Contract cleaners and facility teams in shops, schools, clinics and warehouses cannot find enough staff to wash hard floors at night. They need an autonomous commercial floor scrubber that sweeps up litter, wets, scrubs and dries the floor in one pass, reuses its water between refills, and goes back by itself to a station the maker already sells. Dealers deliver, train and repair, so daily cleaning must need no tools. With a flat battery one person must be able to push the machine away and empty it. It works indoors on wet, detergent-covered floors, near people, stairs and ramps.

The maker has sheet-metal, welding, machining and assembly shops. Its region offers foundries, plastics moulders and formers, rubber and spring makers, platers, coaters, joiners and electronics assemblers.

| Item | Target or limit |
|---|---|
| Volume | 400 a year |
| Scrubbed width, speed | 500 mm, 1.0 m/s (1,800 m²/h) |
| Swept width | at least 700 mm |
| Water | 42 L clean, 30 L dirty |
| Supply | 24 V battery, 650 W mean draw, 2.2 h |
| Ramp, both tanks full | drive and hold on 8° |
| Length | up to 950 mm |
| Width | through a 900 mm door |
| Height | up to 1,350 mm |
| Dry mass | up to 200 kg |
| Noise | under 70 dB(A) |
| Safety | IEC 63327; stops before touching a person, and before a stair edge |
| Station | contacts 188 mm above the floor, 105 mm either side of centre; water couplings at the same height, 180 mm either side, for 10 mm hose |

The designer's answer:

Coordinates: floor at z = 0, front toward −y, the machine's left toward +x, in mm.

**1. Loads from the ramp and the water**

Dry mass is 180 kg. Both tanks can be full at once, so the machine must move 180 + 72 = 252 kg, or 2,472 N. On 8° that pulls back with 2,472 × sin 8° = 344 N. I take the centre of mass at y ≈ 10, the middle of the clean tank, and 500 above the floor, until a machine has been weighed.

**2. Two driven wheels behind, a castor in front**

The axle is at y = 180 and the castor touches the floor at y = −262. On the level the rear wheels carry 272/442 = 62 % of the weight. Facing down the ramp, the castor's share rises to 252 × (170 cos 8° + 500 sin 8°)/442 = 136 kg. Braking there at 0.5 m/s² adds 252 × 0.5 × 500/442 = 143 N, or about 15 kg, which would take a castor rated 150 kg right to its limit. That leaves nothing for a door sill, so I take one rated 200 kg. Standing still there, the rear wheels keep 1,117 N and need a grip of 344/1,117 = 0.31. A single driven, steered front wheel would keep only 552 N facing uphill and need 0.62, too much to count on with wet floors.

The track is 520. At the centre of mass the support triangle is 160 wide on each side. Even a centre of mass 800 high shifts only 800 × tan 8° = 112 on the ramp.

**3. Two rollers instead of discs**

Between the nose wall and the tyres there are about 290 mm. Two 250 discs with splash room fill that, and they do not lift litter. A sweeping roller and hopper would add about 145, for a machine over 1,000 long. Two counter-rotating 84 × 500 rollers scrub, throw litter into a hopper behind them and largely cancel each other's drag.

**4. Separate tanks, one above the other**

One tank with a flexible partition would save height, but reuse needs clean and dirty water side by side, and a partition is hard to wash. Height is available, so the order upward is battery, clean tank, dirty tank. The dirty tank is on top because its neck and debris basket are cleaned daily, under the lid. Both are rotomoulded HDPE with 6 mm walls and shallow stiffening grooves. Foam pads take up the moulding's spread.

**5. What each axis needs and gets**

| Axis | Needs | Gets |
|---|---|---|
| Drive wheel | 344 N × 0.1 m / 2 = 17 N m, plus rolling and squeegee drag | 31 N m rated, 78 peak; reducer 90 |
| Wheel brake | 17 N m | 3 × 25 = 75 N m |
| Roller | 98 N × 0.35 × 0.042 m = 1.4 N m | 1.7 N m at about 957 rpm |
| Side brush | 14 N × 0.5 (dry floor) × 0.145 m = 1.0 N m | 2.7 N m |
| Deck lift | about 20 kg: 196 N | 750 N |
| Squeegee lift | 78 N × 225/135 = 130 N | 750 N |

Each wheel unit is piloted in an 8 mm cheek. Facing up the ramp each wheel carries about 950 N, 40 mm outside the cheek's middle. With 400 N of side force at the floor, the section beside the bore sees (38 + 40) N m / 530 mm³ = 147 MPa, even if the bolted flange gives no help. S235 yields at 235.

**6. Tools that follow the floor**

Parallel links keep the deck level. Each lift actuator's upper pin runs on to the middle of a 30 mm slot, so the deck floats 15 mm each way on its own weight, and the squeegee arm does the same at its actuator. The deck uses 40 + 15 = 55 of the actuator's 60 mm stroke. Gauge wheels take over after the deck has sunk 10 mm, with 4 mm still under its lowest steel.

The squeegee is 706 wide, 103 more than the rollers on each side. It trails from a king pin, swings 10° each way and rolls 3°. Its knobs sit in slots open to the rear, so a snagged squeegee slides off. Its hose ends in a push-on cuff, since a clip would hold it back.

**7. Seeing people and edges**

A lidar looks out through the 37 mm slot between base and body. Its protective field reaches 450 mm; stopping from 1 m/s takes an estimated 330 on the level. Facing down the full ramp, with a grip of 0.5, the wheels can brake at only about 0.5 m/s² and would need some 900, so the computer, which reads the slope from the inertial unit, holds the speed there to 0.5 m/s, for a stop in a quarter of that length. It feels the slope only once on it, and slowing down takes the other three quarters, about 700, so ramps must be marked on its map and entered at 0.5 m/s. The front drop sensors sit 286 high and look 33° down, so they meet the floor 286/tan 33° = 440 mm ahead of themselves and 490 ahead of the castor. Stop button, bumper edge, drop sensors and lidar go to a safety relay outside the computer. The rubber edge is thin and is the last resort. Reversing is held to 0.3 m/s. Behind, only two ultrasonic sensors and a depth camera watch for people, and they report to the computer; a safety edge or scanner wired to the relay must be added there.

**8. Materials and making, at 400 a year**

- Chassis and frame: S235, laser cut, bent, welded and powder coated. Flat blanks need no dedicated tools.
- Deck and squeegee structure: stainless 304, because detergent reaches every scratch. Holes that no tool reaches after welding are finished before it and held in line by a jig.
- Covers: 4 mm ABS, mostly vacuum formed. Injection moulds for panels this large do not suit 400 sets. The body tapers upward, and is split into three welded panels and a door.
- Wheel unit and roller housings, wheel and brush hubs: turned aluminium, anodised. Pins and pillars: turned from bar.
- Blades: natural rubber strip, clamped by steel bands.
- Bought: motors, reducers, brakes, actuators, battery, fan, pumps, bearings, brushes, sensors and computer.

**9. Wires in front, water behind**

The main wiring climbs the front, behind a splash cover and under the tank shelf. Most hoses run at the sides and rear. Cables pass the shelf through grommets that grip each one. The deck's leads have slack for its travel. Wet fan exhaust goes through a silencer and out under the chassis.

**10. Assembly and service**

1. Weld and coat the chassis; fit wheel units, castor, side brush units and lidar.
2. Build the deck and squeegee arm on the bench; pin them to the chassis and their actuators.
3. Fit pumps, valves and isolator, then the upper frame and clean tank.
4. Add shelf, electronics, fan, dirty tank and yoke.
5. Slide the battery in from the right; fit body, door, cap and lid.
6. Fit rollers, hopper, skirts, brushes and squeegee; run wet.

The rear door comes off on four knurled screws. Behind it are the strainer, filter, hand hole, dump hose and brake release. With the left skirt off, the hopper slides out, and so do the rollers once the deck's end door is off.

**11. Check against the brief**

| Target | Verdict |
|---|---|
| Volume | Processes chosen for 400 a year; not costed |
| 500 mm, 1.0 m/s | Met: 95.5 rpm on 200 mm wheels; 1,800 m²/h without overlap |
| Swept width | Met: 800 |
| One pass, reused water | Hopper, squeegee, filter and recycling pump are in place; litter left, dryness and the filtered water are to be tested |
| Clean water | Missed: 42 L is the tank's whole inside; the full switch stops automatic filling at about 36 L. 416 × 423 × 40 mm is 7 L, so the tank must be 40 mm taller and its switch 40 higher |
| Dirty water | Met only at the drawn size: 367 × 338 × 251 mm, less the grooves, is 30.7 L at the full switch; a moulding 1 % small in length and width holds 30.1 L, and with a switch 1 mm low it would fall short, so this tank must be 5 mm taller and its switch 5 higher. The float shuts 29 mm over the switch, and a hard stop raises the water there by 25, which is to be tested |
| 2.2 h | 24 V × 60 Ah / 650 W = 2.2 h, but that allows both rollers 180 W, and 1.4 N m at 957 rpm takes 140 W at each shaft. With at least 750 W it is 1.9 h: missed, unless the rollers turn slower or the battery grows; the draw is to be tested |
| 8° ramp | Torque and brakes met; grip on a wet ramp and the fully loaded castor to be tested |
| Length, width, height | Met: about 865 (875 with the squeegee swung), 800 and 1,188 (1,233 with both tanks taller) |
| Dry mass | Met: 180 kg |
| Noise, IEC 63327 | To be tested |
| Stopping for people and edges | Open for people behind and for the entry to a ramp; the rest is to be tested; down a ramp only at reduced speed |
| Station | Contacts and couplings are at the given places; docking by itself is to be tested |
| Daily cleaning without tools | Met for hopper, basket, strainer, rollers, side brushes and squeegee, which comes off by hand for washing because its hose has a push-on cuff and no clip; its blades need a tool |
| Pushing and emptying without power | Missed on a ramp: the lever latches, and a full machine pulls away there with 344 N. The lever must brake when let go, and have cables long enough to hook it on the push handle; how it comes off its seat, and where the spare cable lies among the hoses, is to be worked out. Until then it stays behind the rear door, or any passer-by could lift the brakes. Dump hose and flush cock provided; pushing force to be tested |

Weak spots for now:

- Battery and electronics are a workshop job, since the body has no hatch and must be lifted off.
- A snag of 270 N at the squeegee's tip puts 270 × 353/73 ≈ 1,300 N on the swing's stop pin. Its 12 mm root would yield if the shoulder under it took no share, so the pin must keep its 16 mm through the arm: 1,300 N × 38 mm / 402 mm³ = 123 MPa, and 1,300 N × 17 mm / 170 mm³ = 130 MPa in the 12 mm groove for its spring; 304 yields at about 205. This needs a test as well.
- The lowest flange screw has only 3 mm of cheek under it, the price of 28 mm of floor clearance.

**12. Next**

The model that follows has neither the new brake lever, the taller tanks, the thicker stop pin nor the rear safety device yet; all four steps hold up its release.

1. Try the castor at full load.
2. Work out the new brake lever, its seat and the path of its longer cables.
3. Redraw both tanks, stop pin, frame and body, add the rear safety device, provide for ramps on the machine's map, settle roller speed and battery, and redo the ramp sums with the clean tank brimful.
4. Try the dirty tank's full switch in hard stops, and the cuff on a snagged squeegee.

design.py (build123d, millimetres) builds the pieces and their assembly, and ends with product, the parts list, where each made piece names the folder of its shop programs. Its other words: bodies: what moves as one, the first standing still; joins: how the copies of a body hold; joints: a tree, each at 0 in the pose drawn; stops: copies that meet at the end of a range; loops: pins that close a linkage; couples: gears, screws, belts and cables; rolls: how it runs on the floor; springs: their two ends; cables: drawn only; order: each copy with the way it comes from, and how far; show: about six seconds of the product at work; along: threaded on before the wire is fixed; carries: the load of its use; yearly: how many are made in a year; spec: the ratings, loads, sizes and flows of such a product; drives: what moves each axis; tools: tool points with their payload. Part 1 of 6:

FILE: design.py
"""Autonomous floor scrubber: two driven wheels and a castor, two side brushes, a twin-roller deck and a trailing squeegee.
The front is toward -y, the machine's left toward +x. Of two copies the first is the left or the front one."""
import functools
import math
from bisect import bisect

from build123d import *


# Body. Rows: height, half width, front y, rear y, fullness in front, fullness behind
WALL = 4
BODY_HALF, BODY_REAR, BODY_LOW = 311, 349, 272
BODY_ROWS = [(230, BODY_HALF, -386, BODY_REAR, 6.2, 4.6), (330, BODY_HALF, -382, BODY_REAR, 6, 4.5), (450, 307, -375, 348, 5.4, 4.1),
             (630, 296, -363, 346, 4.3, 3.7), (800, 282, -348, 343, 3, 3.4), (950, 265, -333, 339, 2.55, 3.2), (1020, 255, -324, 334, 2.45, 3.1),
             (1070, 246, -318, 319, 2.4, 3), (1120, 236, -311, 292, 2.3, 2.9), (1220, 215, -298, 234, 2.2, 2.7)]
SEAM_Y, WELD_GAP, DOOR_HALF, COVER_GAP = -200, 0.2, 170, 1  # the white body is welded from three formed panels
CAP_LOW, CAP_FRONT, CAP_SLOPE = 797, -348, 26
TOP_Z, TOP_CREST, TOP_ARC, RIM_R = 1188, -30, 1400, 22
SCOOP_ROWS = [(700, 60, 0), (815, 68, 0), (870, 90, 5), (930, 112, 14), (985, 128, 23), (1030, 136, 29), (1100, 136, 34)]  # height, half width, depth
SCOOP_TOP, SCOOP_LEAN = 1070, 0.56
LID_ROW, LID_OUTLINE = (190, -212, 186, 2.4, 2.6), (185, -205, 182, 2.4, 2.6)
WELL_ROW, WELL_Z = (173, -180, 182, 2.4, 2.6), 1136
CAMERA_W, CAMERA_H, CAMERA_R, CAMERA_Z, PANE_T, PANE_SILL = 62, 26, 6, (1115, 1048), 3, 1.5
CAMERA_DEEP, CAMERA_SET_BACK, CAMERA_WEB_Y, REAR_CAMERA_Z = 22, (8, 18), -250, 835
SONAR_X, SONAR_Y, SONAR_Z, SONAR_HOLE = 140, -235, 628, 20
REAR_SONAR_X, REAR_SONAR_Z = 200, 330
VENT_FROM, VENT_TO, VENT_W = (42, 590), (225, 925), 20  # y and z of the slanted cooling vent in each flank
BUTTON_Y, STOP_Y, BUTTON_HOLE = -252, 232, 22
PULL_Y, PULL_W, PULL_L = -120, 90, 28
HINGE_X, HINGE_Y, HINGE_W, LEAF_HOLE, FOOT_HOLE = 36, 178.5, 36, (10, -21), (25, -25)
SCREEN_W, SCREEN_H, SCREEN_Z, SCREEN_DEEP, VESA = 170, 105, 930, 30, 75
TAB_Y, TAB_X, TAB_LOW, TAB_SCREW_Z = (-80, 35), 72, 247, 259

# Base covers
BASE_HALF, BASE_FRONT, BASE_REAR, BASE_LOW, BASE_TOP = 334, -397, 349, 76, 235
BASE_CORNER, BASE_EDGE, BASE_DRAFT = 125, 16, 3
LIGHT_Z, LIGHT_H, LIGHT_END = 196, 16, -282
SKIRT_X, SKIRT_FROM, SKIRT_TO, SKIRT_SCREW_IN, SKIRT_SCREW_Z = 333, SEAM_Y + 3, 245, 36, 207
CORNER_FROM, CORNER_IN, CORNER_LOW = 249, 45, 150
CORNER_SCREWS, CONTACT_X, CONTACT_PITCH, COUPLING_X, DOCK_Z = ((100, 278), (170, 305)), 105, 50, 180, 188

# Chassis and frame
THICK, PLATE, FRAME_T, SHEET, PLATE_R, SHEET_R = 10, 5, 4, 3, 6, 4
DECK_Z, TRAY_FRONT, TRAY_TOP = BASE_TOP + PLATE, -222, 300
TRAY_HALF, TRAY_REAR = BODY_HALF - 2 * WALL, BODY_REAR - 2 * WALL - 0.4
NOSE_WALL, NOSE_FRONT, NOSE_HALF, NOSE_Z, GUSSET_X = -207, -385, 222, 128, 105
PILLAR_D, BUMPER_PILLARS, BAR_W, BAR_T, BAR_R, RIB_Y = 16, ((150, -355), (195, -250)), 50, 6, 110, 56
POST, POST_X, POST_Y, FOOT_HOLES = 25, 236, 160, ((25, -14), (25, 14))
CRADLE_Z, SHELF_Z, YOKE_Z, YOKE_SCREWS = 483, 748, 1073, ((217, -40), (217, 45), (217, 130))
CAP_PILLARS, DOOR_PILLAR_L, DOOR_SCREW_X, DOOR_SCREW_Z, SHELL_SCREW_X = ((142, -50), (96, 124)), 30, 60, 775, 243
HANDLE_D, HANDLE_X, HANDLE_Y, HANDLE_FROM, HORN_Y = 25, 120, 378, 0, 284

# Wheels
AXLE_Y, WHEEL_D, WHEEL_W, CHEEK_X, CHEEK_T = 180, 200, 50, 224, 8
WHEEL_RATIO, MOTOR_D, STATOR_D, TIE_PCD, FLANGE_PCD, HUB_PCD, HUB_CAP_PCD, BRAKE_PCD, MODULE_PCD = 25, 108, 85, 96, 132, 60, 156, 50, 56
RIM_D, SPIGOT_D, WAVE_H = 172, 110, 1.6
RELEASE_R, RELEASE_TURN, RELEASE_TILT, LEVER_X, LEVER_THROW = 34.5, 35, 10, 62, 45  # the hand release of the brakes
CASTOR_Y, CASTOR_TRAIL, CASTOR_D, CASTOR_HOLES = -300, 38, 100, (60, 80)

# Side brushes
BRUSH_X, BRUSH_Y, BRUSH_R, BRUSH_TUFTS = 255, -305, 145, 18
GEAR_MOTOR_Z, GEAR_MOTOR_PCD, GEAR_MOTOR_D = 80, 35, 42
BRUSH_SINK, BRUSH_RISE, SLIDE_D, SLIDE_Y = 10, 6, 12, 40  # each unit floats on two guides, and its 14 N of weight press the tufts down

# Scrub deck
ROLLER_D, ROLLER_L, ROLLER_Y = 84, 500, (-118, -30)
HOOD_HALF, HOOD_FRONT, HOOD_REAR, HOOD_TOP, BRUSH_RELIEF = 253, -168, 68, 96, 44
BELT_PITCH, BELT_TEETH, BIG_TEETH, SMALL_TEETH, BELT_SPAN, BELT_W, BELT_SLACKEN, BELT_TIGHTEN = 5, 62, 30, 14, 99.2, 9, 5, 2
ROLLER_MOTOR_PCD, HOUSING_PCD, GUARD_SCREWS, DOOR_KNOB_Y, DOOR_KNOB_Z = 56, 45, ((-74, 30), (-74, 104)), (-130, -20), 114
HOPPER_Y, HOPPER_Z, HOPPER_T, HOPPER_PLAY, HOPPER_SCREW_Z = (14, 63), (17, 81), 1.5, 2, 101
DECK_LOW, GUARD_LOW = 15, 14  # the steel's height over the floor on new rollers
GAUGE_X, GAUGE_Y, GAUGE_GAP = 80, -197, 10  # two wheels lead the deck, and carry it after 3 of lay-over and 7 of wear
SPRAY_Y, SPRAY_FEED_X, SPRAY_HOLES, SPRAY_PITCH = -144, 150, 8, 60
LINK_HALF, LINK_Y, LINK_Z, LINK_DROP, DECK_PIN_Y, DECK_LIFT = 68, -188, (155, 195), 20, -58, 40
PIN_D, LUG_RISE, FORK_HALF, ACTUATOR_L, FLOAT = 8, 22, 23.5, 190, 15

# Squeegee
SQUEEGEE_W, GUIDE_X, GUIDE_Y, GUIDE_D = 706, 328, 335.5, 50
REAR_ARC, FRONT_ARC = (410, 850), (360, 1650)  # y in the middle and radius of the faces that the blades lie on
SQUEEGEE_Z, BLADE_T, BAND_T, BAND_Z, BAND_SCREWS, BAND_PITCH, PORT_Y, KNOB_X = 40, 3, 1.5, 29, 6, 124, 385, 56
ARM_Y, ARM_Z, ARM_LUG_Y, ARM_STROKE, KING_Y, STOP_PIN_Y, SPRING_PIN_Y, SWING = 105, 74, 240, 25, 195, 268, 352, 10
KING_D, ROLL_Y, ROLL_Z, ROLL = 18, (283, 328), 36, 3  # the squeegee rocks by ROLL degrees to follow the floor
SUPPORT_X, SUPPORT_Y, LAY_OVER = 80, 308, 3  # the blades lie over by this much before the support wheels carry
SUPPORT_STEPS = ((-11, -1.5), (0, 0), (11, 1.5))  # the holes that set the support wheels higher as the blades wear

# Water, air and power
TANK_WALL, TANK_R = 6, 20
TANK_PLAY, PAD_T = 5.5, 8  # foam takes up the 1 % by which a rotomoulding strays
CLEAN_TANK = (214, -207, 228, CRADLE_Z, SHELF_Z - FRAME_T - TANK_PLAY)  # half width, front, rear, floor, top
DIRTY_TANK = (189.5, -110, 240, SHELF_Z, YOKE_Z - FRAME_T - TANK_PLAY)
NECK_Y, NECK_D, NECK_TOP, COVER_KNOB_X, FILLER_Y, FILLER_D, HOSE_Y, AIR_Z, FULL_Z = 30, 150, 1147, 95, -145, 50, 270, 1018, 1005
OUTLET_AT, FILTER_AT, DUMP_X, CUFF_Y, WELL_DRAIN_AT, WELL_HOSE_Y = (164, 190), (100, 278), -62, 262, (38, 131), 252
FLOAT_AT, FAN_AT, FAN_PCD, EXHAUST_DOWN, EXHAUST_OUT = (-88, -55), (-80, -237), 148, (254, -60), (195, -85)
ISOLATOR_X, ISOLATOR_Z = -95, 350  # the charger's socket lies opposite
HAND_HOLE_X, HAND_HOLE_D, RISER_TOP, RISER_SOCKET_Y = 105, 118, 1110, 80
BATTERY, BATTERY_SCREWS, BATTERY_TONGUE = (212, 10, 141, 156), ((-234, 35), (-234, 116)), 60  # half width, front, rear, height
RAIL_Z, RAIL_PLAY, TONGUE_RISE, TONGUE_T = TRAY_TOP + 5, 1, 14, 5  # the battery slides out to the right on a rail, over the chassis's flange
LIDAR_Y, LIDAR_Z, LIDAR_SCREW_X = -325, 188, 76
DROP_X, DROP_REACH, DROP_YAW, DROP_TILT, DROP_PITCH = 212, 95, 10, 33, 25.4
REAR_DROP_X, REAR_DROP_Y, REAR_DROP_Z = 214, 296, 272
SOUNDER_AT, SOUNDER_PITCH, ANTENNA_AT = (-120, 205), 70, (85, -72)
PANEL_Y, PANEL_HALF, PANEL_SCREW_Z = TRAY_FRONT - FRAME_T, 215, TRAY_TOP - 14
BOARD_W, BOARD_H, BOARD_AT, BOARD_HOLES = 170, 120, (105, 655), (160, 110)

X, Y, Z = Vector(1, 0, 0), Vector(0, 1, 0), Vector(0, 0, 1)
SIDES = (1, -1)
UP, DOWN = (Align.CENTER, Align.CENTER, Align.MIN), (Align.CENTER, Align.CENTER, Align.MAX)
CUT = Mode.SUBTRACT
CLEAR = {3: 3.4, 4: 4.5, 5: 5.5, 6: 6.6, 8: 9}
PITCH = {3: 0.5, 4: 0.7, 5: 0.8, 6: 1, 8: 1.25, 16: 1.5, 22: 1.5}
HOME = [Location()]
AT = {}  # the places of each piece's copies


# ---------------------------------------------------------------- places and sketches

def place(point, z=Z, x=None):
    """The place at a point with its z axis along z."""
    z = Vector(z).normalized()
    x = Vector(x) if x is not None else Y if abs(z.X) > 0.7 else X
    return Plane(point, x_dir=x - z * z.dot(x), z_dir=z).location


def upright(x):
    """The place of a flat piece drawn in y and z, whose thickness runs from x toward +x."""
    return Plane.YZ.offset(x).location


def mirrored(points):
    return [(side * p[0], *p[1:]) for side in SIDES for p in points]


def circle_of(pcd, count, z=0, start=0):
    return [Rot(0, 0, start + 360 * k / count) * Pos(pcd / 2, 0, z) for k in range(count)]


def within(places, inner):
    return [a * b for a in places for b in inner]


def turned(*corners):
    """The half section through corners (diameter, z), or (diameter, z, chamfer)."""
    spots, points = [Vector(c[0] / 2, 0, c[1]) for c in corners], []
    for k, corner in enumerate(corners):
        near = (spots[k - 1], spots[(k + 1) % len(spots)])
        points += [spots[k] + (p - spots[k]).normalized() * corner[2] for p in near] if len(corner) > 2 else [spots[k]]
    return Face(Wire.make_polygon(points))


def outline(*corners, r=0, plane=Plane.XY):
    """The outline through corners (u, v) or (u, v, radius), the others rounded by r."""
    face = Face(Wire.make_polygon([c[:2] for c in corners]))
    for corner in corners:
        if radius := corner[2] if len(corner) > 2 else r:
            face = face.fillet_2d(radius, [face.vertices().sort_by_distance(corner[:2])[0]])
    return plane * (face if face.normal_at().Z > 0 else -face)


def bent(*path, t=SHEET, r=SHEET_R, plane=Plane.XZ):
    """The section of a sheet that lies to the left of a path, bent at its corners with the inside radius r."""
    spots = [Vector(p) for p in path]
    ways = [(b - a).normalized() for a, b in zip(spots, spots[1:])]
    near, far = [], []
    for p, a, b in zip(spots, ways[:1] + ways, ways + ways[-1:]):
        turn, q = a.cross(b).Z, p + Z.cross(a + b) * (t / (1 + a.dot(b)))
        radii = (0, 0) if abs(turn) < 1e-6 else (r + t, r) if turn > 0 else (r, r + t)
        near.append((p.X, p.Y, radii[0]))
        far.append((q.X, q.Y, radii[1]))
    return outline(*near, *far[::-1], plane=plane)


# ---------------------------------------------------------------- standard parts

@functools.cache
def make_cap_screw(d, length):
    """ISO 4762."""
    head, key = {3: (5.5, 2.5), 4: (7, 3), 5: (8.5, 4), 6: (10, 5), 8: (13, 6)}[d]
    with BuildPart() as screw:
        revolve(turned((0, -length), (d, -length, 0.4), (d, 0), (head, 0), (head, d, d / 10), (0, d)), Axis.Z)
        with BuildSketch(Plane.XY.offset(d)):
            RegularPolygon(key / 2, 6, major_radius=False)
        extrude(amount=-0.55 * d, mode=CUT)
    return screw.part


@functools.cache
def make_button_screw(d, length):
    """ISO 7380."""
    head, key, high = {3: (5.7, 2, 1.65), 4: (7.6, 2.5, 2.2), 5: (9.5, 3, 2.75), 6: (10.5, 4, 3.3), 8: (14, 5, 4.4)}[d]
    with BuildPart() as screw:
        revolve(turned((0, -length), (d, -length, 0.4), (d, 0), (head, 0), (head, 0.2 * high), (0.8 * head, 0.7 * high), (0.5 * head, high), (0, high)), Axis.Z)
        with BuildSketch(Plane.XY.offset(high)):
            RegularPolygon(key / 2, 6, major_radius=False)
        extrude(amount=-0.6 * high, mode=CUT)
    return screw.part


@functools.cache
def make_sunk_screw(d, length):
    """ISO 10642."""
    with BuildPart() as screw:
        revolve(turned((0, -length), (d, -length, 0.4), (d, -0.62 * d), (2.24 * d, 0), (0, 0)), Axis.Z)
        with BuildSketch():
            RegularPolygon(0.3125 * d, 6, major_radius=False)
        extrude(amount=-0.4 * d, mode=CUT)
    return screw.part


@functools.cache
def make_wave_washer():
    """For a 32 bearing, at its working height; it stands 3 high when free."""
    wave = lambda r: Edge.make_spline([(r * math.cos(a), r * math.sin(a), (WAVE_H - 0.4) * (1 + math.cos(3 * a)) / 2) for a in map(math.radians, range(0, 360, 10))], periodic=True)
    with BuildPart() as washer:
        extrude(Face.make_surface_from_curves(wave(26.4 / 2), wave(31.6 / 2)), amount=0.4, dir=Z)
    return washer.part


@functools.cache
def make_set_screw(d, length):
    """ISO 4026."""
    with BuildPart() as screw:
        revolve(turned((0, -length), (d, -length, 0.5), (d, 0), (0, 0)), Axis.Z)
        with BuildSketch():
            RegularPolygon(d / 4, 6, major_radius=False)
        extrude(amount=-2, mode=CUT)
    return screw.part


@functools.cache
def make_lock_nut(d):
    """ISO 7040."""
    flats, body, high = {4: (7, 3.2, 5), 5: (8, 4.7, 6.2), 6: (10, 5.2, 7), 8: (13, 6.8, 9.2)}[d]
    with BuildPart() as nut:
        with BuildSketch():
            RegularPolygon(flats / 2, 6, major_radius=False)
        extrude(amount=body)
        Cylinder(0.46 * flats, high, align=UP)
        Hole(d / 2)
    return nut.part


@functools.cache
def make_panel_nut(d):
    with BuildPart() as nut:
        with BuildSketch():
            RegularPolygon(d / 2 + 3, 6, major_radius=False)
            Circle(d / 2, mode=CUT)
        extrude(amount=5)
    return nut.part


@functools.cache
def make_e_clip(groove):
    """DIN 6799, open toward +x."""
    outside, thick = {6: (12, 0.7), 9: (18.5, 1.1), 12: (23, 1.3)}[groove]
    with BuildPart() as clip:
        Cylinder(outside / 2, thick, align=UP)
        Hole(groove / 2)
        Box(outside, 0.85 * groove, 3 * thick, align=(Align.MIN, Align.CENTER, Align.CENTER), mode=CUT)
    return clip.part


@functools.cache
def make_ring(bore, outside, width):
    """A bearing ring, gasket, magnet or coil spring."""
    with BuildPart() as ring:
        Cylinder(outside / 2, width, align=UP)
        if bore:
            Hole(bore / 2)
    return ring.part


@functools.cache
def make_flanged_bush(bore, outside, length, flange):
    """The flange, 1 thick, stands on z = 0."""
    with BuildPart() as bush:
        revolve(turned((bore, 1), (flange, 1), (flange, 0), (outside, 0), (outside, 1 - length, 0.3), (bore, 1 - length)), Axis.Z)
    return bush.part


@functools.cache
def make_star_knob(length):
    """DIN 6336, 32."""
    with BuildPart() as knob:
        revolve(turned((0, -length), (6, -length, 0.4), (6, 0), (12, 0), (12, 10), (32, 12), (32, 21, 2), (0, 21)), Axis.Z)
        with PolarLocations(19, 6):
            Hole(5.5)
    return knob.part


@functools.cache
def make_thumb_screw(length):
    with BuildPart() as screw:
        revolve(turned((0, -length), (5, -length, 0.4), (5, 0), (24, 0), (24, 3, 1.5), (0, 3)), Axis.Z)
        with BuildSketch():
            SlotOverall(30, 5)
        extrude(amount=11)
    return screw.part


@functools.cache
def make_knurled_screw(d, length):
    """DIN 653."""
    with BuildPart() as screw:
        revolve(turned((0, -length), (d, -length, 0.4), (d, 0), (4 * d, 0, 0.4), (4 * d, d - 1, 0.6), (0, d - 1)), Axis.Z)
    return screw.part


@functools.cache
def make_standoff(d, flats, length, stud):
    """A hexagon standoff on z = 0, its stud below and its tapped end above."""
    with BuildPart() as standoff:
        with BuildSketch():
            RegularPolygon(flats / 2, 6, major_radius=False)
        extrude(amount=length)
        Cylinder(d / 2, stud, align=DOWN)
        with Locations((0, 0, length)):
            Hole(d / 2, 2.4 * d)
    return standoff.part


@functools.cache
def make_grommet(hole, bore, sheet):
    """A rubber grommet for a sheet that lies under z = 0."""
    with BuildPart() as grommet:
        revolve(turned((bore, 2), (hole + 4, 2, 1), (hole + 4, 0), (hole, 0), (hole, -sheet), (hole + 2, -sheet), (hole, -sheet - 2), (bore, -sheet - 2)), Axis.Z)
    return grommet.part


@functools.cache
def make_pillar(length):
    """A welded pillar with a spigot below and an M6 thread above."""
    with BuildPart() as pillar:
        revolve(turned((0, -2.5), (7.8, -2.5, 0.5), (7.8, 0), (PILLAR_D, 0), (PILLAR_D, length, 0.5), (6, length), (6, length - 12), (5, length - 12),
                       (5, length - 16), (0, length - 17.5)), Axis.Z)
    return pillar.part


# ---------------------------------------------------------------- the skin

PARTING = Plane((0, CAP_FRONT, CAP_LOW), x_dir=X, z_dir=Z.rotate(Axis.X, CAP_SLOPE))
ROUND = [math.radians(a) for a in (*range(0, 130, 10), 129, 136, 141, 145, *range(148, 163, 2), 165, 169, 174, 180)]
ROUND += [2 * math.pi - a for a in ROUND[-2:0:-1]]


def eased(rows, x):
    """The row at x, on curves through the given rows that never overshoot them."""
    k = min(max(bisect([r[0] for r in rows], x) - 1, 0), len(rows) - 2)
    rate = lambda i: [(v - u) / (rows[i + 1][0] - rows[i][0]) for u, v in zip(rows[i], rows[i + 1])]
    slope = lambda i: rate(0) if i == 0 else rate(i - 1) if i == len(rows) - 1 else [2 * p * q / (p + q) if p * q > 0 else 0 for p, q in zip(rate(i - 1), rate(i))]
    h = rows[k + 1][0] - rows[k][0]
    t = (x - rows[k][0]) / h
    return [(1 + 2 * t) * (1 - t) ** 2 * a + t * (1 - t) ** 2 * h * p + t * t * (3 - 2 * t) * b + t * t * (t - 1) * h * q
            for a, b, p, q in zip(rows[k], rows[k + 1], slope(k), slope(k + 1))][1:]


def soft(v, r):
    """v where it is positive, else 0, with the corner rounded over r."""
    return max(v, 0) if abs(v) > r else (v + r) ** 2 / (4 * r)


def plan(bearing, z, half, front, rear, n_front, n_rear):
    """A point of a rounded outline; bearing 0 is the rear."""
    s, c = math.sin(bearing), math.cos(bearing)
    n = n_front if c < 0 else n_rear
    r = (abs(s) ** n + abs(c) ** n) ** (-1 / n)
    return Vector(half * r * s, (front + rear) / 2 + (rear - front) / 2 * r * c, z)


def skin(bearing, z):
    """A point of the body's outside."""
    return plan(bearing, z, *eased(BODY_ROWS, z))


def scooped(bearing, z):
    """A point of the cap's outside, with the scoop under the cameras."""
    p = skin(bearing, z)
    half, depth = eased(SCOOP_ROWS, z)
    floor, ceiling = depth * soft(1 - abs(p.X / half) ** 3, 0.25), SCOOP_LEAN * soft(SCOOP_TOP - z, 6)
    return p + Y * (floor * ceiling / (floor ** 8 + ceiling ** 8 + 1e-9) ** 0.125 if p.Y < 0 else 0)


def crown(p):
    """The point of the arched top over p."""
    return Vector(p.X, p.Y, TOP_Z - TOP_ARC + math.sqrt(TOP_ARC ** 2 - (p.Y - TOP_CREST) ** 2))


def normal(rib, bearing, s):
    return (rib(bearing, s + 0.002) - rib(bearing, s - 0.002)).cross(rib(bearing + 0.002, s) - rib(bearing - 0.002, s)).normalized()


def on_skin(z, x=None, y=None, side=1, rear=False, rib=skin):
    """The place on the front or the rear at x, or on a flank at y; its z axis points out."""
    half, front, back, n_front, n_rear = eased(BODY_ROWS, z)
    other = lambda v, n: (1 - abs(v) ** n) ** (1 / n)
    if y is None:
        bearing = math.atan2(x / half, other(x / half, n_rear) if rear else -other(x / half, n_front))
    else:
        v = (2 * y - front - back) / (back - front)
        bearing = math.atan2(side * other(v, n_rear if v > 0 else n_front), v)
    return place(rib(bearing, z), normal(rib, bearing, z), X if y is None else Z)


def on_top(x, y):
    p = crown(Vector(x, y))
    return place(p, p - Vector(x, TOP_CREST, TOP_Z - TOP_ARC))


def ring(points):
    return Wire([Edge.make_spline(points, periodic=True, parameters=[*ROUND, 2 * math.pi])])


def lofted(rib, bands, wall):
    """A solid of lofted bands: rib(bearing, s) runs up its outside, and each band lists its s. With wall, the room inside it."""
    @functools.cache
    def hoop(s):
        points = [rib(b, s) - normal(rib, b, s) * wall if wall else rib(b, s) for b in ROUND]
        if s in (bands[0][0], bands[-1][-1]):
            level = sum(p.Z for p in points) / len(points)
            points = [Vector(p.X, p.Y, level) for p in points]
        return ring(points)
    faces = [face for band in bands for face in Shell.make_loft([hoop(s) for s in band]).faces()]
    return Solid(Shell([Face(hoop(bands[0][0])), *faces, Face(hoop(bands[-1][-1]))])).fix()


@functools.cache
def cap_corners(bearing):
    """The rim, the lip of the well and the well's foot, each between the two ends of its rounding."""
    z = TOP_Z
    for _ in range(6):
        z = crown(skin(bearing, z)).Z
    edge, lip, foot = skin(bearing, z), crown(plan(bearing, 0, *LID_ROW)), plan(bearing, WELL_Z, *WELL_ROW)
    inward, down = (lip - edge).normalized(), (foot - lip).normalized()
    return [(skin(bearing, z - RIM_R), edge, crown(edge + inward * RIM_R * 0.8)), (crown(lip - inward * 9), lip, lip + down * 9),
            (foot - down * 6, foot, foot - Vector(foot.X, foot.Y).normalized() * 6)]


def cap_rib(bearing, s):
    """Up the cap's side (s from 0 to 1), round the rim, over the top and down into the well under the lid (s = 6)."""
    corners, k = cap_corners(bearing), min(max(int(s), 0), 5)
    t, (a, corner, b) = s - k, corners[(k - 1) // 2]
    if k == 0:
        low, rise = CAP_LOW - 27, 360
        return scooped(bearing, low + rise * t + (corners[0][0].Z - low - rise) * soft(t - 0.86, 0.04) / 0.14)
    if k % 2:
        return a * (1 - t) ** 2 + corner * 2 * t * (1 - t) + b * t * t
    p = b + (corners[k // 2][0] - b) * t
    return crown(p) if k == 2 else p


@functools.cache
def cap_skin(wall=0):
    return lofted(cap_rib, [[k / 36 for k in range(37)], [1, 1.33, 1.67, 2], [2, 2.5, 3], [3, 3.33, 3.67, 4], [4, 5], [5, 5.33, 5.67, 6]], wall)


@functools.cache
def body_skin(wall=0):
    return lofted(skin, [range(BODY_LOW - 32, 1160, 45)], wall)


def body_panel(x_from, x_to, y_from, y_to):
    """The part of the white body's wall that lies between these bounds."""
    with BuildPart() as panel:
        with Locations((x_from, y_from, BODY_LOW)):
            Box(x_to - x_from, y_to - y_from, 860, align=Align.MIN)
        split(bisect_by=PARTING.offset(-COVER_GAP), keep=Keep.BOTTOM)
        add(body_skin(), mode=Mode.INTERSECT)
        add(body_skin(WALL), mode=CUT)
    return panel.part


@functools.cache
def base_skin(wall=0):
    """The grey base; with wall, the room inside it, and with a negative one, what lies that far outside."""
    below = 20
    grow = below * math.tan(math.radians(BASE_DRAFT)) - wall
    with BuildPart() as base:
        with BuildSketch(Plane.XY.offset(BASE_LOW - below)):
            with Locations((0, (BASE_FRONT + BASE_REAR) / 2)):
                RectangleRounded(2 * (BASE_HALF + grow), BASE_REAR - BASE_FRONT + 2 * grow, BASE_CORNER + grow)
        extrude(amount=BASE_TOP - BASE_LOW + below - wall)
        draft(base.faces().sort_by(Axis.Z)[1:-1], Plane.XY.offset(BASE_LOW - below), BASE_DRAFT)
        fillet(base.faces().sort_by(Axis.Z)[-1].edges(), BASE_EDGE - wall)
    return base.part


# ---------------------------------------------------------------- white body

AT["Front shell"] = AT["Left flank"] = AT["Right flank"] = AT["Rear door"] = AT["Left vent"] = AT["Right vent"] = HOME
FRONT_SONARS = [on_skin(SONAR_Z, x=side * SONAR_X) for side in SIDES] + [on_skin(SONAR_Z, y=SONAR_Y, side=side) for side in SIDES]
REAR_SONARS = [on_skin(REAR_SONAR_Z, x=side * REAR_SONAR_X, rear=True) for side in SIDES]  # they watch the way back to the dock
AT["Ultrasonic sensor"] = FRONT_SONARS + REAR_SONARS


def make_front_shell():
    with BuildPart() as shell:
        add(body_panel(-400, 400, -400, SEAM_Y))
        with Locations(*FRONT_SONARS):
            Hole(SONAR_HOLE / 2, 10)
    return shell.part


def make_ultrasonic_sensor():
    with BuildPart() as sensor:
        with BuildSketch():
            SlotOverall(56, 36)
        extrude(amount=9)
        fillet(sensor.faces().sort_by(Axis.Z)[-1].edges(), 5)
        with Locations((10, 0, 9), (-10, 0, 9)):
            Hole(8, 2)
        Cylinder(SONAR_HOLE / 2 - 0.1, 18, align=DOWN)
    return sensor.part


def vent_slot():
    with BuildSketch(Plane.YZ) as slot:
        middle = (Vector(VENT_FROM) + Vector(VENT_TO)) / 2
        SlotCenterPoint(middle, VENT_TO, VENT_W)
    return slot.sketch


@functools.cache
def flank_wall():
    return body_panel(DOOR_HALF, 400, SEAM_Y + WELD_GAP, 400)


def make_flank(side):
    with BuildPart() as flank:
        add(flank_wall())
        extrude(vent_slot(), 400, mode=CUT)
        with Locations(REAR_SONARS[0]):
            Hole(SONAR_HOLE / 2, 10)
        if side < 0:
            mirror(about=Plane.YZ, mode=Mode.REPLACE)
    return flank.part


def make_vent(side):
    """A strip of open foam that fills the flank's slot and filters the cooling air."""
    with BuildPart() as vent:
        add(flank_wall())
        extrude(vent_slot(), 400, mode=Mode.INTERSECT)
        if side < 0:
            mirror(about=Plane.YZ, mode=Mode.REPLACE)
    return vent.part


DOOR_SEAT = on_skin(DOOR_SCREW_Z, x=DOOR_SCREW_X, rear=True).position.Y
HANDLE_Z = YOKE_Z + HANDLE_D / 2
DOOR_LEAN, DOOR_TOP = 6, (22, 9)  # its upper edge stands so far over the handle's axis, in the middle and at the corners
DOOR_WAY = Y.rotate(Axis.X, DOOR_LEAN)
DOOR_PLANE = Plane((0, on_skin(HANDLE_Z, x=HANDLE_X, rear=True).position.Y - WALL / 2, HANDLE_Z), x_dir=X, z_dir=-DOOR_WAY)
SCREEN_OPENING, CAMERA_OPENING = (place(on_skin(z, x=0, rear=True).position - Y * WALL / 2, DOOR_WAY) for z in (SCREEN_Z, REAR_CAMERA_Z))


def door_outline():
    """The door seen along its lean, with notches for the handle and openings for the screen and the rear camera."""
    half, (middle, corner) = DOOR_HALF - COVER_GAP, DOOR_TOP
    with BuildSketch(DOOR_PLANE) as door:
        with BuildLine():
            Polyline((half, corner), (half, -HANDLE_Z), (-half, -HANDLE_Z), (-half, corner))
            ThreePointArc((-half, corner), (0, middle), (half, corner))
        make_face()
        with Locations(*mirrored([(HANDLE_X, 20)])):
            SlotCenterToCenter(40, HANDLE_D + 3, rotation=90, mode=CUT)
        for at, size in ((SCREEN_OPENING, (SCREEN_W, SCREEN_H, 8)), (CAMERA_OPENING, (CAMERA_W, CAMERA_H, CAMERA_R))):
            with Locations((0, DOOR_PLANE.to_local_coords(at.position).Y)):
                RectangleRounded(*size, mode=CUT)
    return door.sketch


def make_rear_door():
    with BuildPart() as door:
        extrude(door_outline(), 100, both=True)
        split(bisect_by=Plane.XY.offset(BODY_LOW))
        add(body_skin(), mode=Mode.INTERSECT)
        add(body_skin(WALL), mode=CUT)
        with Locations(*AT["Door washer"]):
            Hole(CLEAR[6] / 2, 8)
        with Locations(*ISOLATOR_OPENINGS):
            Hole(ISOLATOR_HOLE / 2, 12)
    return door.part


ISOLATOR_OPENINGS, ISOLATOR_HOLE = [place((side * ISOLATOR_X, BODY_REAR, ISOLATOR_Z), Y) for side in SIDES], 40
WASHER_T = 1.6
AT["Door washer"] = [place((side * DOOR_SCREW_X, DOOR_SEAT + 0.2, DOOR_SCREW_Z), Y) for side in SIDES]
AT["Door screw"] = within(AT["Door washer"], [Pos(0, 0, WASHER_T)])


AT["Shell tab"] = ([place((side * TRAY_HALF, y, TAB_SCREW_Z), side * X, Z) for side in SIDES for y in TAB_Y]
                   + [place((side * TAB_X, TRAY_REAR, TAB_SCREW_Z), Y, Z) for side in SIDES])
TAB_HOLES = within(AT["Shell tab"], [Pos(0, 0, WALL)])
AT["Tab screw"], AT["Door latch"] = TAB_HOLES[:4], TAB_HOLES[4:]  # the door carries no leads, and comes off without a tool


def make_shell_tab():
    low = TAB_LOW - TAB_SCREW_Z
    with BuildPart() as tab:
        extrude(outline((low, -18), (low + 75, -18), (low + 75, 18), (low, 18), r=4), WALL)
        Hole(CLEAR[5] / 2)
    return tab.part


AT["Shell bracket"] = [Rot(0, 0, turn) for turn in (0, 180)]
AT["Shell screw"] = [Pos(side * SHELL_SCREW_X, 0, SHELF_Z + 2) for side in SIDES]


def make_shell_bracket():
    foot, top = (on_skin(z, y=0).position.X - WALL - 0.15 for z in (SHELF_Z, SHELF_Z + 45))
    with BuildPart() as bracket:
        extrude(bent((SHELL_SCREW_X - 12, SHELF_Z), (foot, SHELF_Z), (top, SHELF_Z + 45), t=2, r=2), 25, both=True)
        with Locations(AT["Shell screw"][0]):
            Hole(CLEAR[4] / 2, 5)
    return bracket.part


# ---------------------------------------------------------------- cap, cameras and lid

AT["Cap"] = AT["Lid"] = HOME
CAMERA_WINDOWS = [on_skin(z, x=0, rib=scooped) for z in CAMERA_Z]
AT["Camera window"] = within(CAMERA_WINDOWS, [Pos(0, 0, -PANE_SILL - PANE_T)]) + [CAMERA_OPENING * Pos(0, 0, -PANE_T / 2)]
AT["Start button"], AT["Stop button"] = [on_top(0, BUTTON_Y)], [on_top(0, STOP_Y)]
AT["Stop button head"] = AT["Stop button"]
AT["Moving hinge leaf"] = [on_top(side * HINGE_X, HINGE_Y) * Pos(0, 0, -WALL - 0.35) for side in SIDES]
AT["Fixed hinge leaf"] = AT["Moving hinge leaf"]
LID_NOTCH = (HINGE_W + 2, 5)  # its width, and its depth ahead of the hinge's axis
HINGE_FEET = [Pos(side * HINGE_X, HINGE_Y + FOOT_HOLE[1], WELL_Z) for side in SIDES]
FOOT_SPOTS = mirrored([(FOOT_HOLE[0], 0)])
HINGE_FOOT_HOLES = within(HINGE_FEET, [Pos(spot) for spot in FOOT_SPOTS])
AT["Lid screw"] = within(AT["Moving hinge leaf"], [Pos(x, y, WALL + 0.25) for x, y in mirrored([LEAF_HOLE])])
AT["Hinge screw"] = within(HINGE_FOOT_HOLES, [Pos(0, 0, FRAME_T)])
AT["Hinge plate"] = within(HINGE_FEET, [Pos(0, 0, -WALL - FRAME_T)])
AT["Cap washer"] = [Pos(x, y, WELL_Z) for x, y in mirrored(CAP_PILLARS)]
AT["Cap screw"] = within(AT["Cap washer"], [Pos(0, 0, WASHER_T)])
AT["Button nut"] = within(AT["Start button"] + AT["Stop button"], [place((0, 0, -WALL - 0.15), -Z)])
AT["Lid buffer"] = [Pos(x, y, WELL_Z) for x, y in mirrored([(85, -125)])]
AT["Lid pull"] = [Pos(crown(Y * PULL_Y))]
HATCH_W, HATCH_L, HATCH_R, FILLER_HOLE, WELL_DRAIN_HOLE = 220, 164, 70, FILLER_D + 6, 16
SEAL_LAP, SEAL_GRIP, COVER_PILLAR_D = 10, 0.6, 12
AT["Hatch seal"], AT["Filler grommet"], AT["Well drain"] = [Pos(0, NECK_Y, WELL_Z)], [Pos(0, FILLER_Y, WELL_Z)], [Pos(*WELL_DRAIN_AT, WELL_Z)]


def make_cap():
    with BuildPart() as cap:
        add(cap_skin())
        split(bisect_by=PARTING, keep=Keep.TOP)
        add(cap_skin(WALL), mode=CUT)
        with BuildSketch(*[Plane(at) for at in CAMERA_WINDOWS]):
            RectangleRounded(CAMERA_W, CAMERA_H, CAMERA_R)
        extrude(amount=12, both=True, mode=CUT)
        with Locations(*AT["Start button"], *AT["Stop button"]):
            Hole(BUTTON_HOLE / 2 + 0.25, 8)
        with BuildSketch(Plane((0, NECK_Y, WELL_Z))):
            RectangleRounded(HATCH_W, HATCH_L, HATCH_R)
        extrude(amount=8, both=True, mode=CUT)
        with Locations(*AT["Filler grommet"]):
            Hole(FILLER_HOLE / 2, 8)
        with Locations(*AT["Well drain"]):
            Hole(WELL_DRAIN_HOLE / 2, 8)
        with Locations(*AT["Cap washer"], *AT["Lid buffer"]):
            Hole(CLEAR[6] / 2, 8)
        with Locations(*HINGE_FOOT_HOLES):
            Hole(CLEAR[4] / 2, 8)
    return cap.part


def make_camera_window():
    with BuildPart() as pane:
        with BuildSketch():
            RectangleRounded(CAMERA_W - 0.2, CAMERA_H - 0.2, CAMERA_R - 0.1)
        extrude(amount=PANE_T)
    return pane.part


def make_hatch_seal():
    """It closes the hatch and grips the tank's neck and the cover's pillars, so that what is spilt stays in the well and leaves by its drain."""
    with BuildPart() as seal:
        with BuildSketch():
            RectangleRounded(HATCH_W + 2 * SEAL_LAP, HATCH_L + 2 * SEAL_LAP, HATCH_R + SEAL_LAP)
            Circle((NECK_D - SEAL_GRIP) / 2, mode=CUT)
            with GridLocations(2 * COVER_KNOB_X, 0, 2, 1):
                Circle((COVER_PILLAR_D - SEAL_GRIP) / 2, mode=CUT)
        extrude(amount=SHEET)
    return seal.part


WELL_DRAIN_SPOUT = place((0, 30, -20), Y)


def make_well_drain():
    """Its mouth lies flush with the floor of the well."""
    with BuildPart() as drain:
        revolve(turned((0, -27), (WELL_DRAIN_HOLE, -27, 1), (WELL_DRAIN_HOLE, -WALL - 3), (26, -WALL - 3), (26, -WALL), (WELL_DRAIN_HOLE - 0.1, -WALL), (WELL_DRAIN_HOLE - 0.1, 0),
                       (12, 0), (12, -24), (0, -24)), Axis.Z)
        with Locations(WELL_DRAIN_SPOUT):
            Cylinder(5, 24, align=DOWN)
            Hole(3.5, 30)
    return drain.part


def make_start_button():
    with BuildPart() as button:
        revolve(turned((0, -30), (BUTTON_HOLE, -30), (BUTTON_HOLE, 0), (32, 0), (32, 3, 1.5), (20, 3), (20, 1.5), (18, 1.5), (18, 3), (0, 3)), Axis.Z)
    return button.part


def make_stop_button():
    with BuildPart() as button:
        revolve(turned((0, -42), (BUTTON_HOLE, -42), (BUTTON_HOLE, 0), (36, 0), (32, 8), (14.2, 8), (14.2, -8), (0, -8)), Axis.Z)
    return button.part


def make_stop_button_head():
    with BuildPart() as head:
        revolve(turned((0, -4), (14, -4), (14, 12), (30, 12), (30, 22, 3), (0, 23)), Axis.Z)
    return head.part


def lid_outline(z):
    """Where the lid's edge, which stands square to its arch, passes the height z."""
    axis, edge = TOP_Z - TOP_ARC, [crown(plan(b, 0, *LID_OUTLINE)) for b in ROUND]
    return Face(ring([Vector(p.X, TOP_CREST + (p.Y - TOP_CREST) * (z - axis) / (p.Z - axis), z) for p in edge]))


def make_lid():
    with BuildPart() as lid:
        with BuildSketch(Plane.YZ):
            with Locations((TOP_CREST, TOP_Z - TOP_ARC)):
                Circle(TOP_ARC)
                Circle(TOP_ARC - WALL, mode=CUT)
        extrude(amount=220, both=True)
        loft([lid_outline(TOP_Z - 30), lid_outline(TOP_Z + 5)], ruled=True, mode=Mode.INTERSECT)
        with BuildSketch(Plane(AT["Lid pull"][0])):
            RectangleRounded(PULL_W, PULL_L, 8)
        extrude(amount=10, both=True, mode=CUT)
        with BuildSketch(*[Plane(at) for at in AT["Moving hinge leaf"]]):
            with Locations((0, 10 - LID_NOTCH[1])):
                Rectangle(LID_NOTCH[0], 20)
        extrude(amount=10, both=True, mode=CUT)
        with Locations(*AT["Lid screw"]):
            CounterSinkHole(CLEAR[4] / 2, 9 / 2, 8, 90)
    return lid.part


def make_lid_pull():
    with BuildPart() as pull:
        with BuildSketch(Plane.XY.offset(1)):
            RectangleRounded(PULL_W - 0.2, PULL_L - 0.2, 8)
        extrude(amount=-18)
        with BuildSketch(Plane.XY.offset(1)):
            RectangleRounded(PULL_W - 6, PULL_L - 6, 5)
        extrude(amount=-15, mode=CUT)
        with Locations((0, 5 - PULL_L / 2, 1)):  # the lip that the fingers lift
            Box(PULL_W - 12, 6, 3, align=DOWN)
    return pull.part


def hinge_lug(angle, near, far, behind):
    """A lug of the hinge's stop, whose working face stands at this angle behind the plumb line."""
    with BuildPart() as lug:
        with Locations(Rot(angle, 0, 0) * Pos(0, 0, -near)):
            Box(12 if behind else 22, 1.5, far - near, align=(Align.CENTER, Align.MIN if behind else Align.MAX, Align.MAX))
    return lug.part


def make_moving_hinge_leaf():
    with BuildPart() as leaf:
        with Locations((0, -10, 0)):
            Box(HINGE_W, 22, 4, align=(Align.CENTER, Align.MAX, Align.MAX))
        Box(16, 12, 2.5, align=(Align.CENTER, Align.MAX, Align.MAX))
        Cylinder(4, 16, rotation=(0, 90, 0))
        add(hinge_lug(50, 3, 5.8, True))
        Cylinder(2.05, 20, rotation=(0, 90, 0), mode=CUT)
        with Locations(*mirrored([LEAF_HOLE])):
            Hole(4 / 2)
    return leaf.part


def make_fixed_hinge_leaf():
    """The knuckle lies flush with the lid, on two arms over a foot on the floor of the well."""
    foot = AT["Fixed hinge leaf"][0].inverse() * HINGE_FEET[0]
    heel = (foot * Pos(0, 8, 2)).position
    with BuildPart() as leaf:
        with Locations(foot):
            Box(2 * FOOT_HOLE[0] + 12, 20, FRAME_T, align=UP)
            with Locations(*FOOT_SPOTS):
                Hole(CLEAR[4] / 2, 10)
        arm = outline((2, 0), (-3, 0), (-7.5, -8), (heel.Y - 8, heel.Z + 1), (heel.Y + 1.5, heel.Z), plane=Plane.YZ)
        for x in (8.1, -HINGE_W / 2):
            extrude(Pos(x, 0) * arm, HINGE_W / 2 - 8.1)
            with Locations(place((x, 0, 0), X)):
                Cylinder(4, HINGE_W / 2 - 8.1, align=UP)
        Cylinder(2, 20, rotation=(0, 90, 0))
        add(hinge_lug(50 - 90, 5, 9, False))
    return leaf.part


def make_hinge_plate():
    with BuildPart() as plate:
        with BuildSketch():
            RectangleRounded(2 * FOOT_HOLE[0] + 14, 16, 3)
            with Locations(*FOOT_SPOTS):
                Circle(4 / 2, mode=CUT)
        extrude(amount=FRAME_T)
    return plate.part


def make_lid_buffer():
    high = crown(AT["Lid buffer"][0].position).Z - WALL - WELL_Z - 0.2
    with BuildPart() as buffer:
        revolve(turned((0, -WALL - 4), (5, -WALL - 4), (8, -WALL), (CLEAR[6], -WALL), (CLEAR[6], 0), (18, 0), (14, high - 4), (6, high), (0, high)), Axis.Z)
    return buffer.part


# ---------------------------------------------------------------- base covers

AT["Bumper cover"] = AT["Light strip"] = AT["Bumper edge"] = AT["Left corner cover"] = AT["Right corner cover"] = HOME
AT["Bumper washer"] = [Pos(x, y, BASE_TOP) for x, y in mirrored(BUMPER_PILLARS)]
AT["Bumper screw"] = within(AT["Bumper washer"], [Pos(0, 0, WASHER_T)])
LIDAR_HOLE, LOOM_HOLE, LOOM_AT, LIGHT_LEAD_X = 64, 26, mirrored([(60, -248)]), 90
LIGHT_LEAD = place((LIGHT_LEAD_X, BASE_FRONT + (LIGHT_Z - BASE_LOW) * math.tan(math.radians(BASE_DRAFT)), LIGHT_Z), -Y)


def bumper_notch():
    """Where the bumper cover's top gives way to the chassis."""
    return outline((-TRAY_HALF - 3, TRAY_FRONT - 2, 8), (TRAY_HALF + 3, TRAY_FRONT - 2, 8), (TRAY_HALF + 3, SEAM_Y + 20), (-TRAY_HALF - 3, SEAM_Y + 20))


def make_bumper_cover():
    with BuildPart() as cover:
        with Locations((0, SEAM_Y, BASE_LOW)):
            Box(800, 300, 200, align=(Align.CENTER, Align.MAX, Align.MIN))
        add(base_skin(), mode=Mode.INTERSECT)
        add(base_skin(WALL), mode=CUT)
        extrude(bumper_notch(), 300, mode=CUT)
        with Locations((0, LIDAR_Y)):
            Hole(LIDAR_HOLE / 2)
        with Locations(*LOOM_AT):
            Hole(LOOM_HOLE / 2)
        with Locations(*AT["Bumper washer"], LIGHT_LEAD):
            Hole(CLEAR[6] / 2, 8)
    return cover.part


def make_light_strip():
    with BuildPart() as strip:
        with BuildSketch(Plane.YZ):
            with Locations((LIGHT_END - 60, LIGHT_Z)):
                SlotOverall(120, LIGHT_H)
        extrude(amount=400, both=True)
        add(base_skin(-3), mode=Mode.INTERSECT)
        add(base_skin(), mode=CUT)
    return strip.part


def edge_section():
    """A rubber edge that grips the lower rim of a cover whose outside lies at x = 0."""
    return outline((-WALL - 2, 4), (-WALL - 2, -13, 4), (7, -13, 6), (7, 4, 4), (0, 4), (0, 0), (-WALL, 0), (-WALL, 4), plane=Plane.XZ)


def make_bumper_edge():
    with BuildPart() as edge:
        with BuildLine(Plane.XY.offset(BASE_LOW)) as path:
            FilletPolyline((BASE_HALF, SEAM_Y), (BASE_HALF, BASE_FRONT), (-BASE_HALF, BASE_FRONT), (-BASE_HALF, SEAM_Y), radius=BASE_CORNER)
        sweep(Pos(BASE_HALF, SEAM_Y, BASE_LOW) * edge_section(), path.wire())
    return edge.part


SKIRT_Y, SKIRT_L = (SKIRT_FROM + SKIRT_TO) / 2, SKIRT_TO - SKIRT_FROM
AT["Side skirt"] = [Pos(0, SKIRT_Y) * Rot(0, 0, turn) for turn in (0, 180)]
AT["Skirt edge"] = [Pos(0, SKIRT_Y - 10) * Rot(0, 0, turn) * Pos(SKIRT_X, 0, BASE_LOW) for turn in (0, 180)]
AT["Skirt latch"] = [place((side * SKIRT_X, SKIRT_TO - SKIRT_SCREW_IN, SKIRT_SCREW_Z), side * X) for side in SIDES]
AT["Skirt screw"] = [place((side * SKIRT_X, SKIRT_FROM + SKIRT_SCREW_IN, SKIRT_SCREW_Z), side * X) for side in SIDES]


def make_side_skirt():
    with BuildPart() as skirt:
        extrude(bent((SKIRT_X, BASE_LOW), (SKIRT_X, BASE_TOP), (TRAY_HALF + 2, BASE_TOP), t=WALL, r=BASE_EDGE - WALL), SKIRT_L / 2, both=True)
        with Locations(*[place((SKIRT_X, way * (SKIRT_L / 2 - SKIRT_SCREW_IN), SKIRT_SCREW_Z), X) for way in SIDES]):
            Hole(CLEAR[5] / 2, 6)
    return skirt.part


def make_skirt_edge():
    with BuildPart() as edge:
        extrude(edge_section(), SKIRT_L / 2 - 10, both=True)
    return edge.part


def on_rear(x):
    """The place on the back of the base at x, level with the dock."""
    return place((x, BASE_REAR - (DOCK_Z - BASE_LOW) * math.tan(math.radians(BASE_DRAFT)), DOCK_Z), Y.rotate(Axis.X, BASE_DRAFT))


CONTACT_HOLES = [Pos(way * CONTACT_PITCH / 2, 0) for way in SIDES]
AT["Charging contact"] = [on_rear(side * CONTACT_X) * Pos(0, 0, 0.1) for side in SIDES]
CONTACT_POSTS, SLEEVE_D, SLEEVE_L = within(AT["Charging contact"], CONTACT_HOLES), 10, WALL + 0.2
AT["Contact screw"], AT["Contact sleeve"] = within(CONTACT_POSTS, [Pos(0, 0, SHEET)]), within(CONTACT_POSTS, [place((0, 0, 0), -Z)])
AT["Contact washer"] = within(AT["Contact sleeve"], [Pos(0, 0, SLEEVE_L)])
AT["Contact nut"] = within(AT["Contact washer"], [Pos(0, 0, 1.2)])
AT["Dock coupling"] = [on_rear(side * COUPLING_X) * Pos(0, 0, 0.1) for side in SIDES]
AT["Coupling nut"] = within(AT["Dock coupling"], [place((0, 0, -WALL - 0.2), -Z)])
AT["Corner washer"] = [place((x, y, BASE_TOP - WALL), -Z) for x, y in mirrored(CORNER_SCREWS)]
AT["Corner screw"] = within(AT["Corner washer"], [Pos(0, 0, 1)])
COUPLING_HOLE = BUTTON_HOLE + 0.5

def make_corner_cover(side):
    with BuildPart() as cover:
        with Locations((CORNER_IN, CORNER_FROM, CORNER_LOW)):
            Box(300, 150, 100, align=Align.MIN)
        add(base_skin(), mode=Mode.INTERSECT)
        add(base_skin(WALL), mode=CUT)
        with Locations(*AT["Corner washer"][:2]):
            Hole(CLEAR[5] / 2, 8)
        with Locations(*CONTACT_POSTS[:2]):
            Hole(SLEEVE_D / 2 + 0.1, 8)
        with Locations(AT["Dock coupling"][0]):
            Hole(COUPLING_HOLE / 2, 8)
        if side < 0:
            mirror(about=Plane.YZ, mode=Mode.REPLACE)
    return cover.part


def make_charging_contact():
    with BuildPart() as contact:
        with BuildSketch():
            RectangleRounded(CONTACT_PITCH + 24, 34, 5)
        extrude(amount=SHEET)
        with Locations(*CONTACT_HOLES):
            Hole(CLEAR[5] / 2)
    return contact.part


def make_contact_sleeve():
    """It passes through the cover, so that plate, sleeve, washer and cable lug are clamped metal to metal."""
    with BuildPart() as sleeve:
        revolve(turned((CLEAR[5], 0), (SLEEVE_D, 0, 0.3), (SLEEVE_D, SLEEVE_L, 0.3), (CLEAR[5], SLEEVE_L)), Axis.Z)
    return sleeve.part


def make_dock_coupling():
    with BuildPart() as coupling:
        revolve(turned((7, -30), (10, -30), (10, -12), (BUTTON_HOLE, -12, 1), (BUTTON_HOLE, 0), (34, 0), (34, 8, 1), (24, 8), (7, -4)), Axis.Z)
    return coupling.part


# ---------------------------------------------------------------- chassis

AT["Chassis tray"] = AT["Nose plate"] = AT["Bumper bar"] = HOME
AT["Cross rib"] = [place((0, RIB_Y, BASE_TOP), -Y)]
AT["Wheel cheek"] = [upright(CHEEK_X - CHEEK_T), upright(-CHEEK_X)]
AT["Nose gusset"] = [upright(side * GUSSET_X - PLATE / 2) for side in SIDES]
LUG_X = LINK_HALF + 1.7
AT["Link bracket"] = AT["Arm hanger"] = [upright(LUG_X), upright(-LUG_X - PLATE)]
FORK = [upright(FORK_HALF), upright(-FORK_HALF - PLATE)]
AT["Actuator ear"] = [Pos(0, y, DECK_Z) * at for y in (DECK_PIN_Y, ARM_LUG_Y) for at in FORK]
AT["Bumper pillar"] = [Pos(x, y, NOSE_Z + PLATE) for x, y in mirrored(BUMPER_PILLARS)]
AT["Skirt bracket"] = [Pos(at.position) * Rot(0, 0, 0 if at.position.X > 0 else 180) * Pos(-WALL, 0) for at in AT["Skirt latch"] + AT["Skirt screw"]]
ACTUATOR_PIN_Z = HOOD_TOP + LUG_RISE + ACTUATOR_L

AT["Post"] = [Pos(x, y, DECK_Z + PLATE) for x, y in mirrored([(POST_X, -POST_Y), (POST_X, POST_Y)])]
AT["Post foot"] = [at * Pos(0, 0, -PLATE) * Rot(0, 0, 0 if at.position.X > 0 else 180) for at in AT["Post"]]
AT["Post screw"] = within(AT["Post foot"], [Pos(x, y, PLATE) for x, y in FOOT_HOLES])

# Units that stand on the chassis, each held by two screws through its foot: place, and the distance between the screws
FOOT_T = 3
FLOOR_UNITS = {"Water pump": ([Pos(258, 0, DECK_Z) * Rot(0, 0, 90), Pos(-135, -85, DECK_Z) * Rot(0, 0, 180)], 160), "Drain pump": ([Pos(-155, 245, DECK_Z)], 160),
               "Strainer": ([Pos(150, 250, DECK_Z)], 80), "Solenoid valve": ([Pos(125, -135, DECK_Z), Pos(235, 237, DECK_Z) * Rot(0, 0, -90)], 80),
               "Battery isolator": ([Pos(ISOLATOR_X, 306, DECK_Z)], 84), "Charge socket": ([Pos(-ISOLATOR_X, 306, DECK_Z)], 84)}
AT.update({name: places for name, (places, _) in FLOOR_UNITS.items()})
AT["Unit screw"] = [at * Pos(way * pitch / 2, 0, FOOT_T) for places, pitch in FLOOR_UNITS.values() for at in places for way in SIDES]
AT["Battery rail"], AT["Rail end"] = HOME, [upright(BATTERY[0] + RAIL_PLAY)]
AT["Battery screw"] = [Pos(x, y, RAIL_Z + FOOT_T) for x, y in BATTERY_SCREWS]  # they stand clear of the cradle above
AT["Sounder"] = [place((*SOUNDER_AT, BASE_TOP), -Z)]  # it hangs under the open rear
AT["Sounder screw"] = within(AT["Sounder"], [Pos(way * SOUNDER_PITCH / 2, 0, FOOT_T) for way in SIDES])
AT["Rear drop bracket"] = [Pos(side * REAR_DROP_X, REAR_DROP_Y, DECK_Z) * Rot(0, 0, 90 - side * (90 + DROP_YAW)) for side in SIDES]
REAR_DROP_FEET = [Pos(x, 0, SHEET) for x in (-17, -31)]
AT["Rear drop screw"] = within(AT["Rear drop bracket"], REAR_DROP_FEET)
AT["Panel screw"] = [place((side * 60, PANEL_Y, PANEL_SCREW_Z), -Y) for side in SIDES]
AT["Drop bracket screw"] = [place((x, PANEL_Y - SHEET, z), -Y) for x, z in mirrored([(DROP_X - inset, PANEL_SCREW_Z) for inset in (16, 42)])]
TRAY_CABLE_HOLES = mirrored([(52, 205), (185, 197)]) + [(SPRAY_FEED_X, -40), (-98, -150)]
AT["Tray grommet"] = [Pos(x, y, DECK_Z) for x, y in TRAY_CABLE_HOLES]
AT["Exhaust grommet"] = [Pos(*EXHAUST_OUT, DECK_Z)]
GROMMET_HOLE, HOSE_HOLE = 30, 52
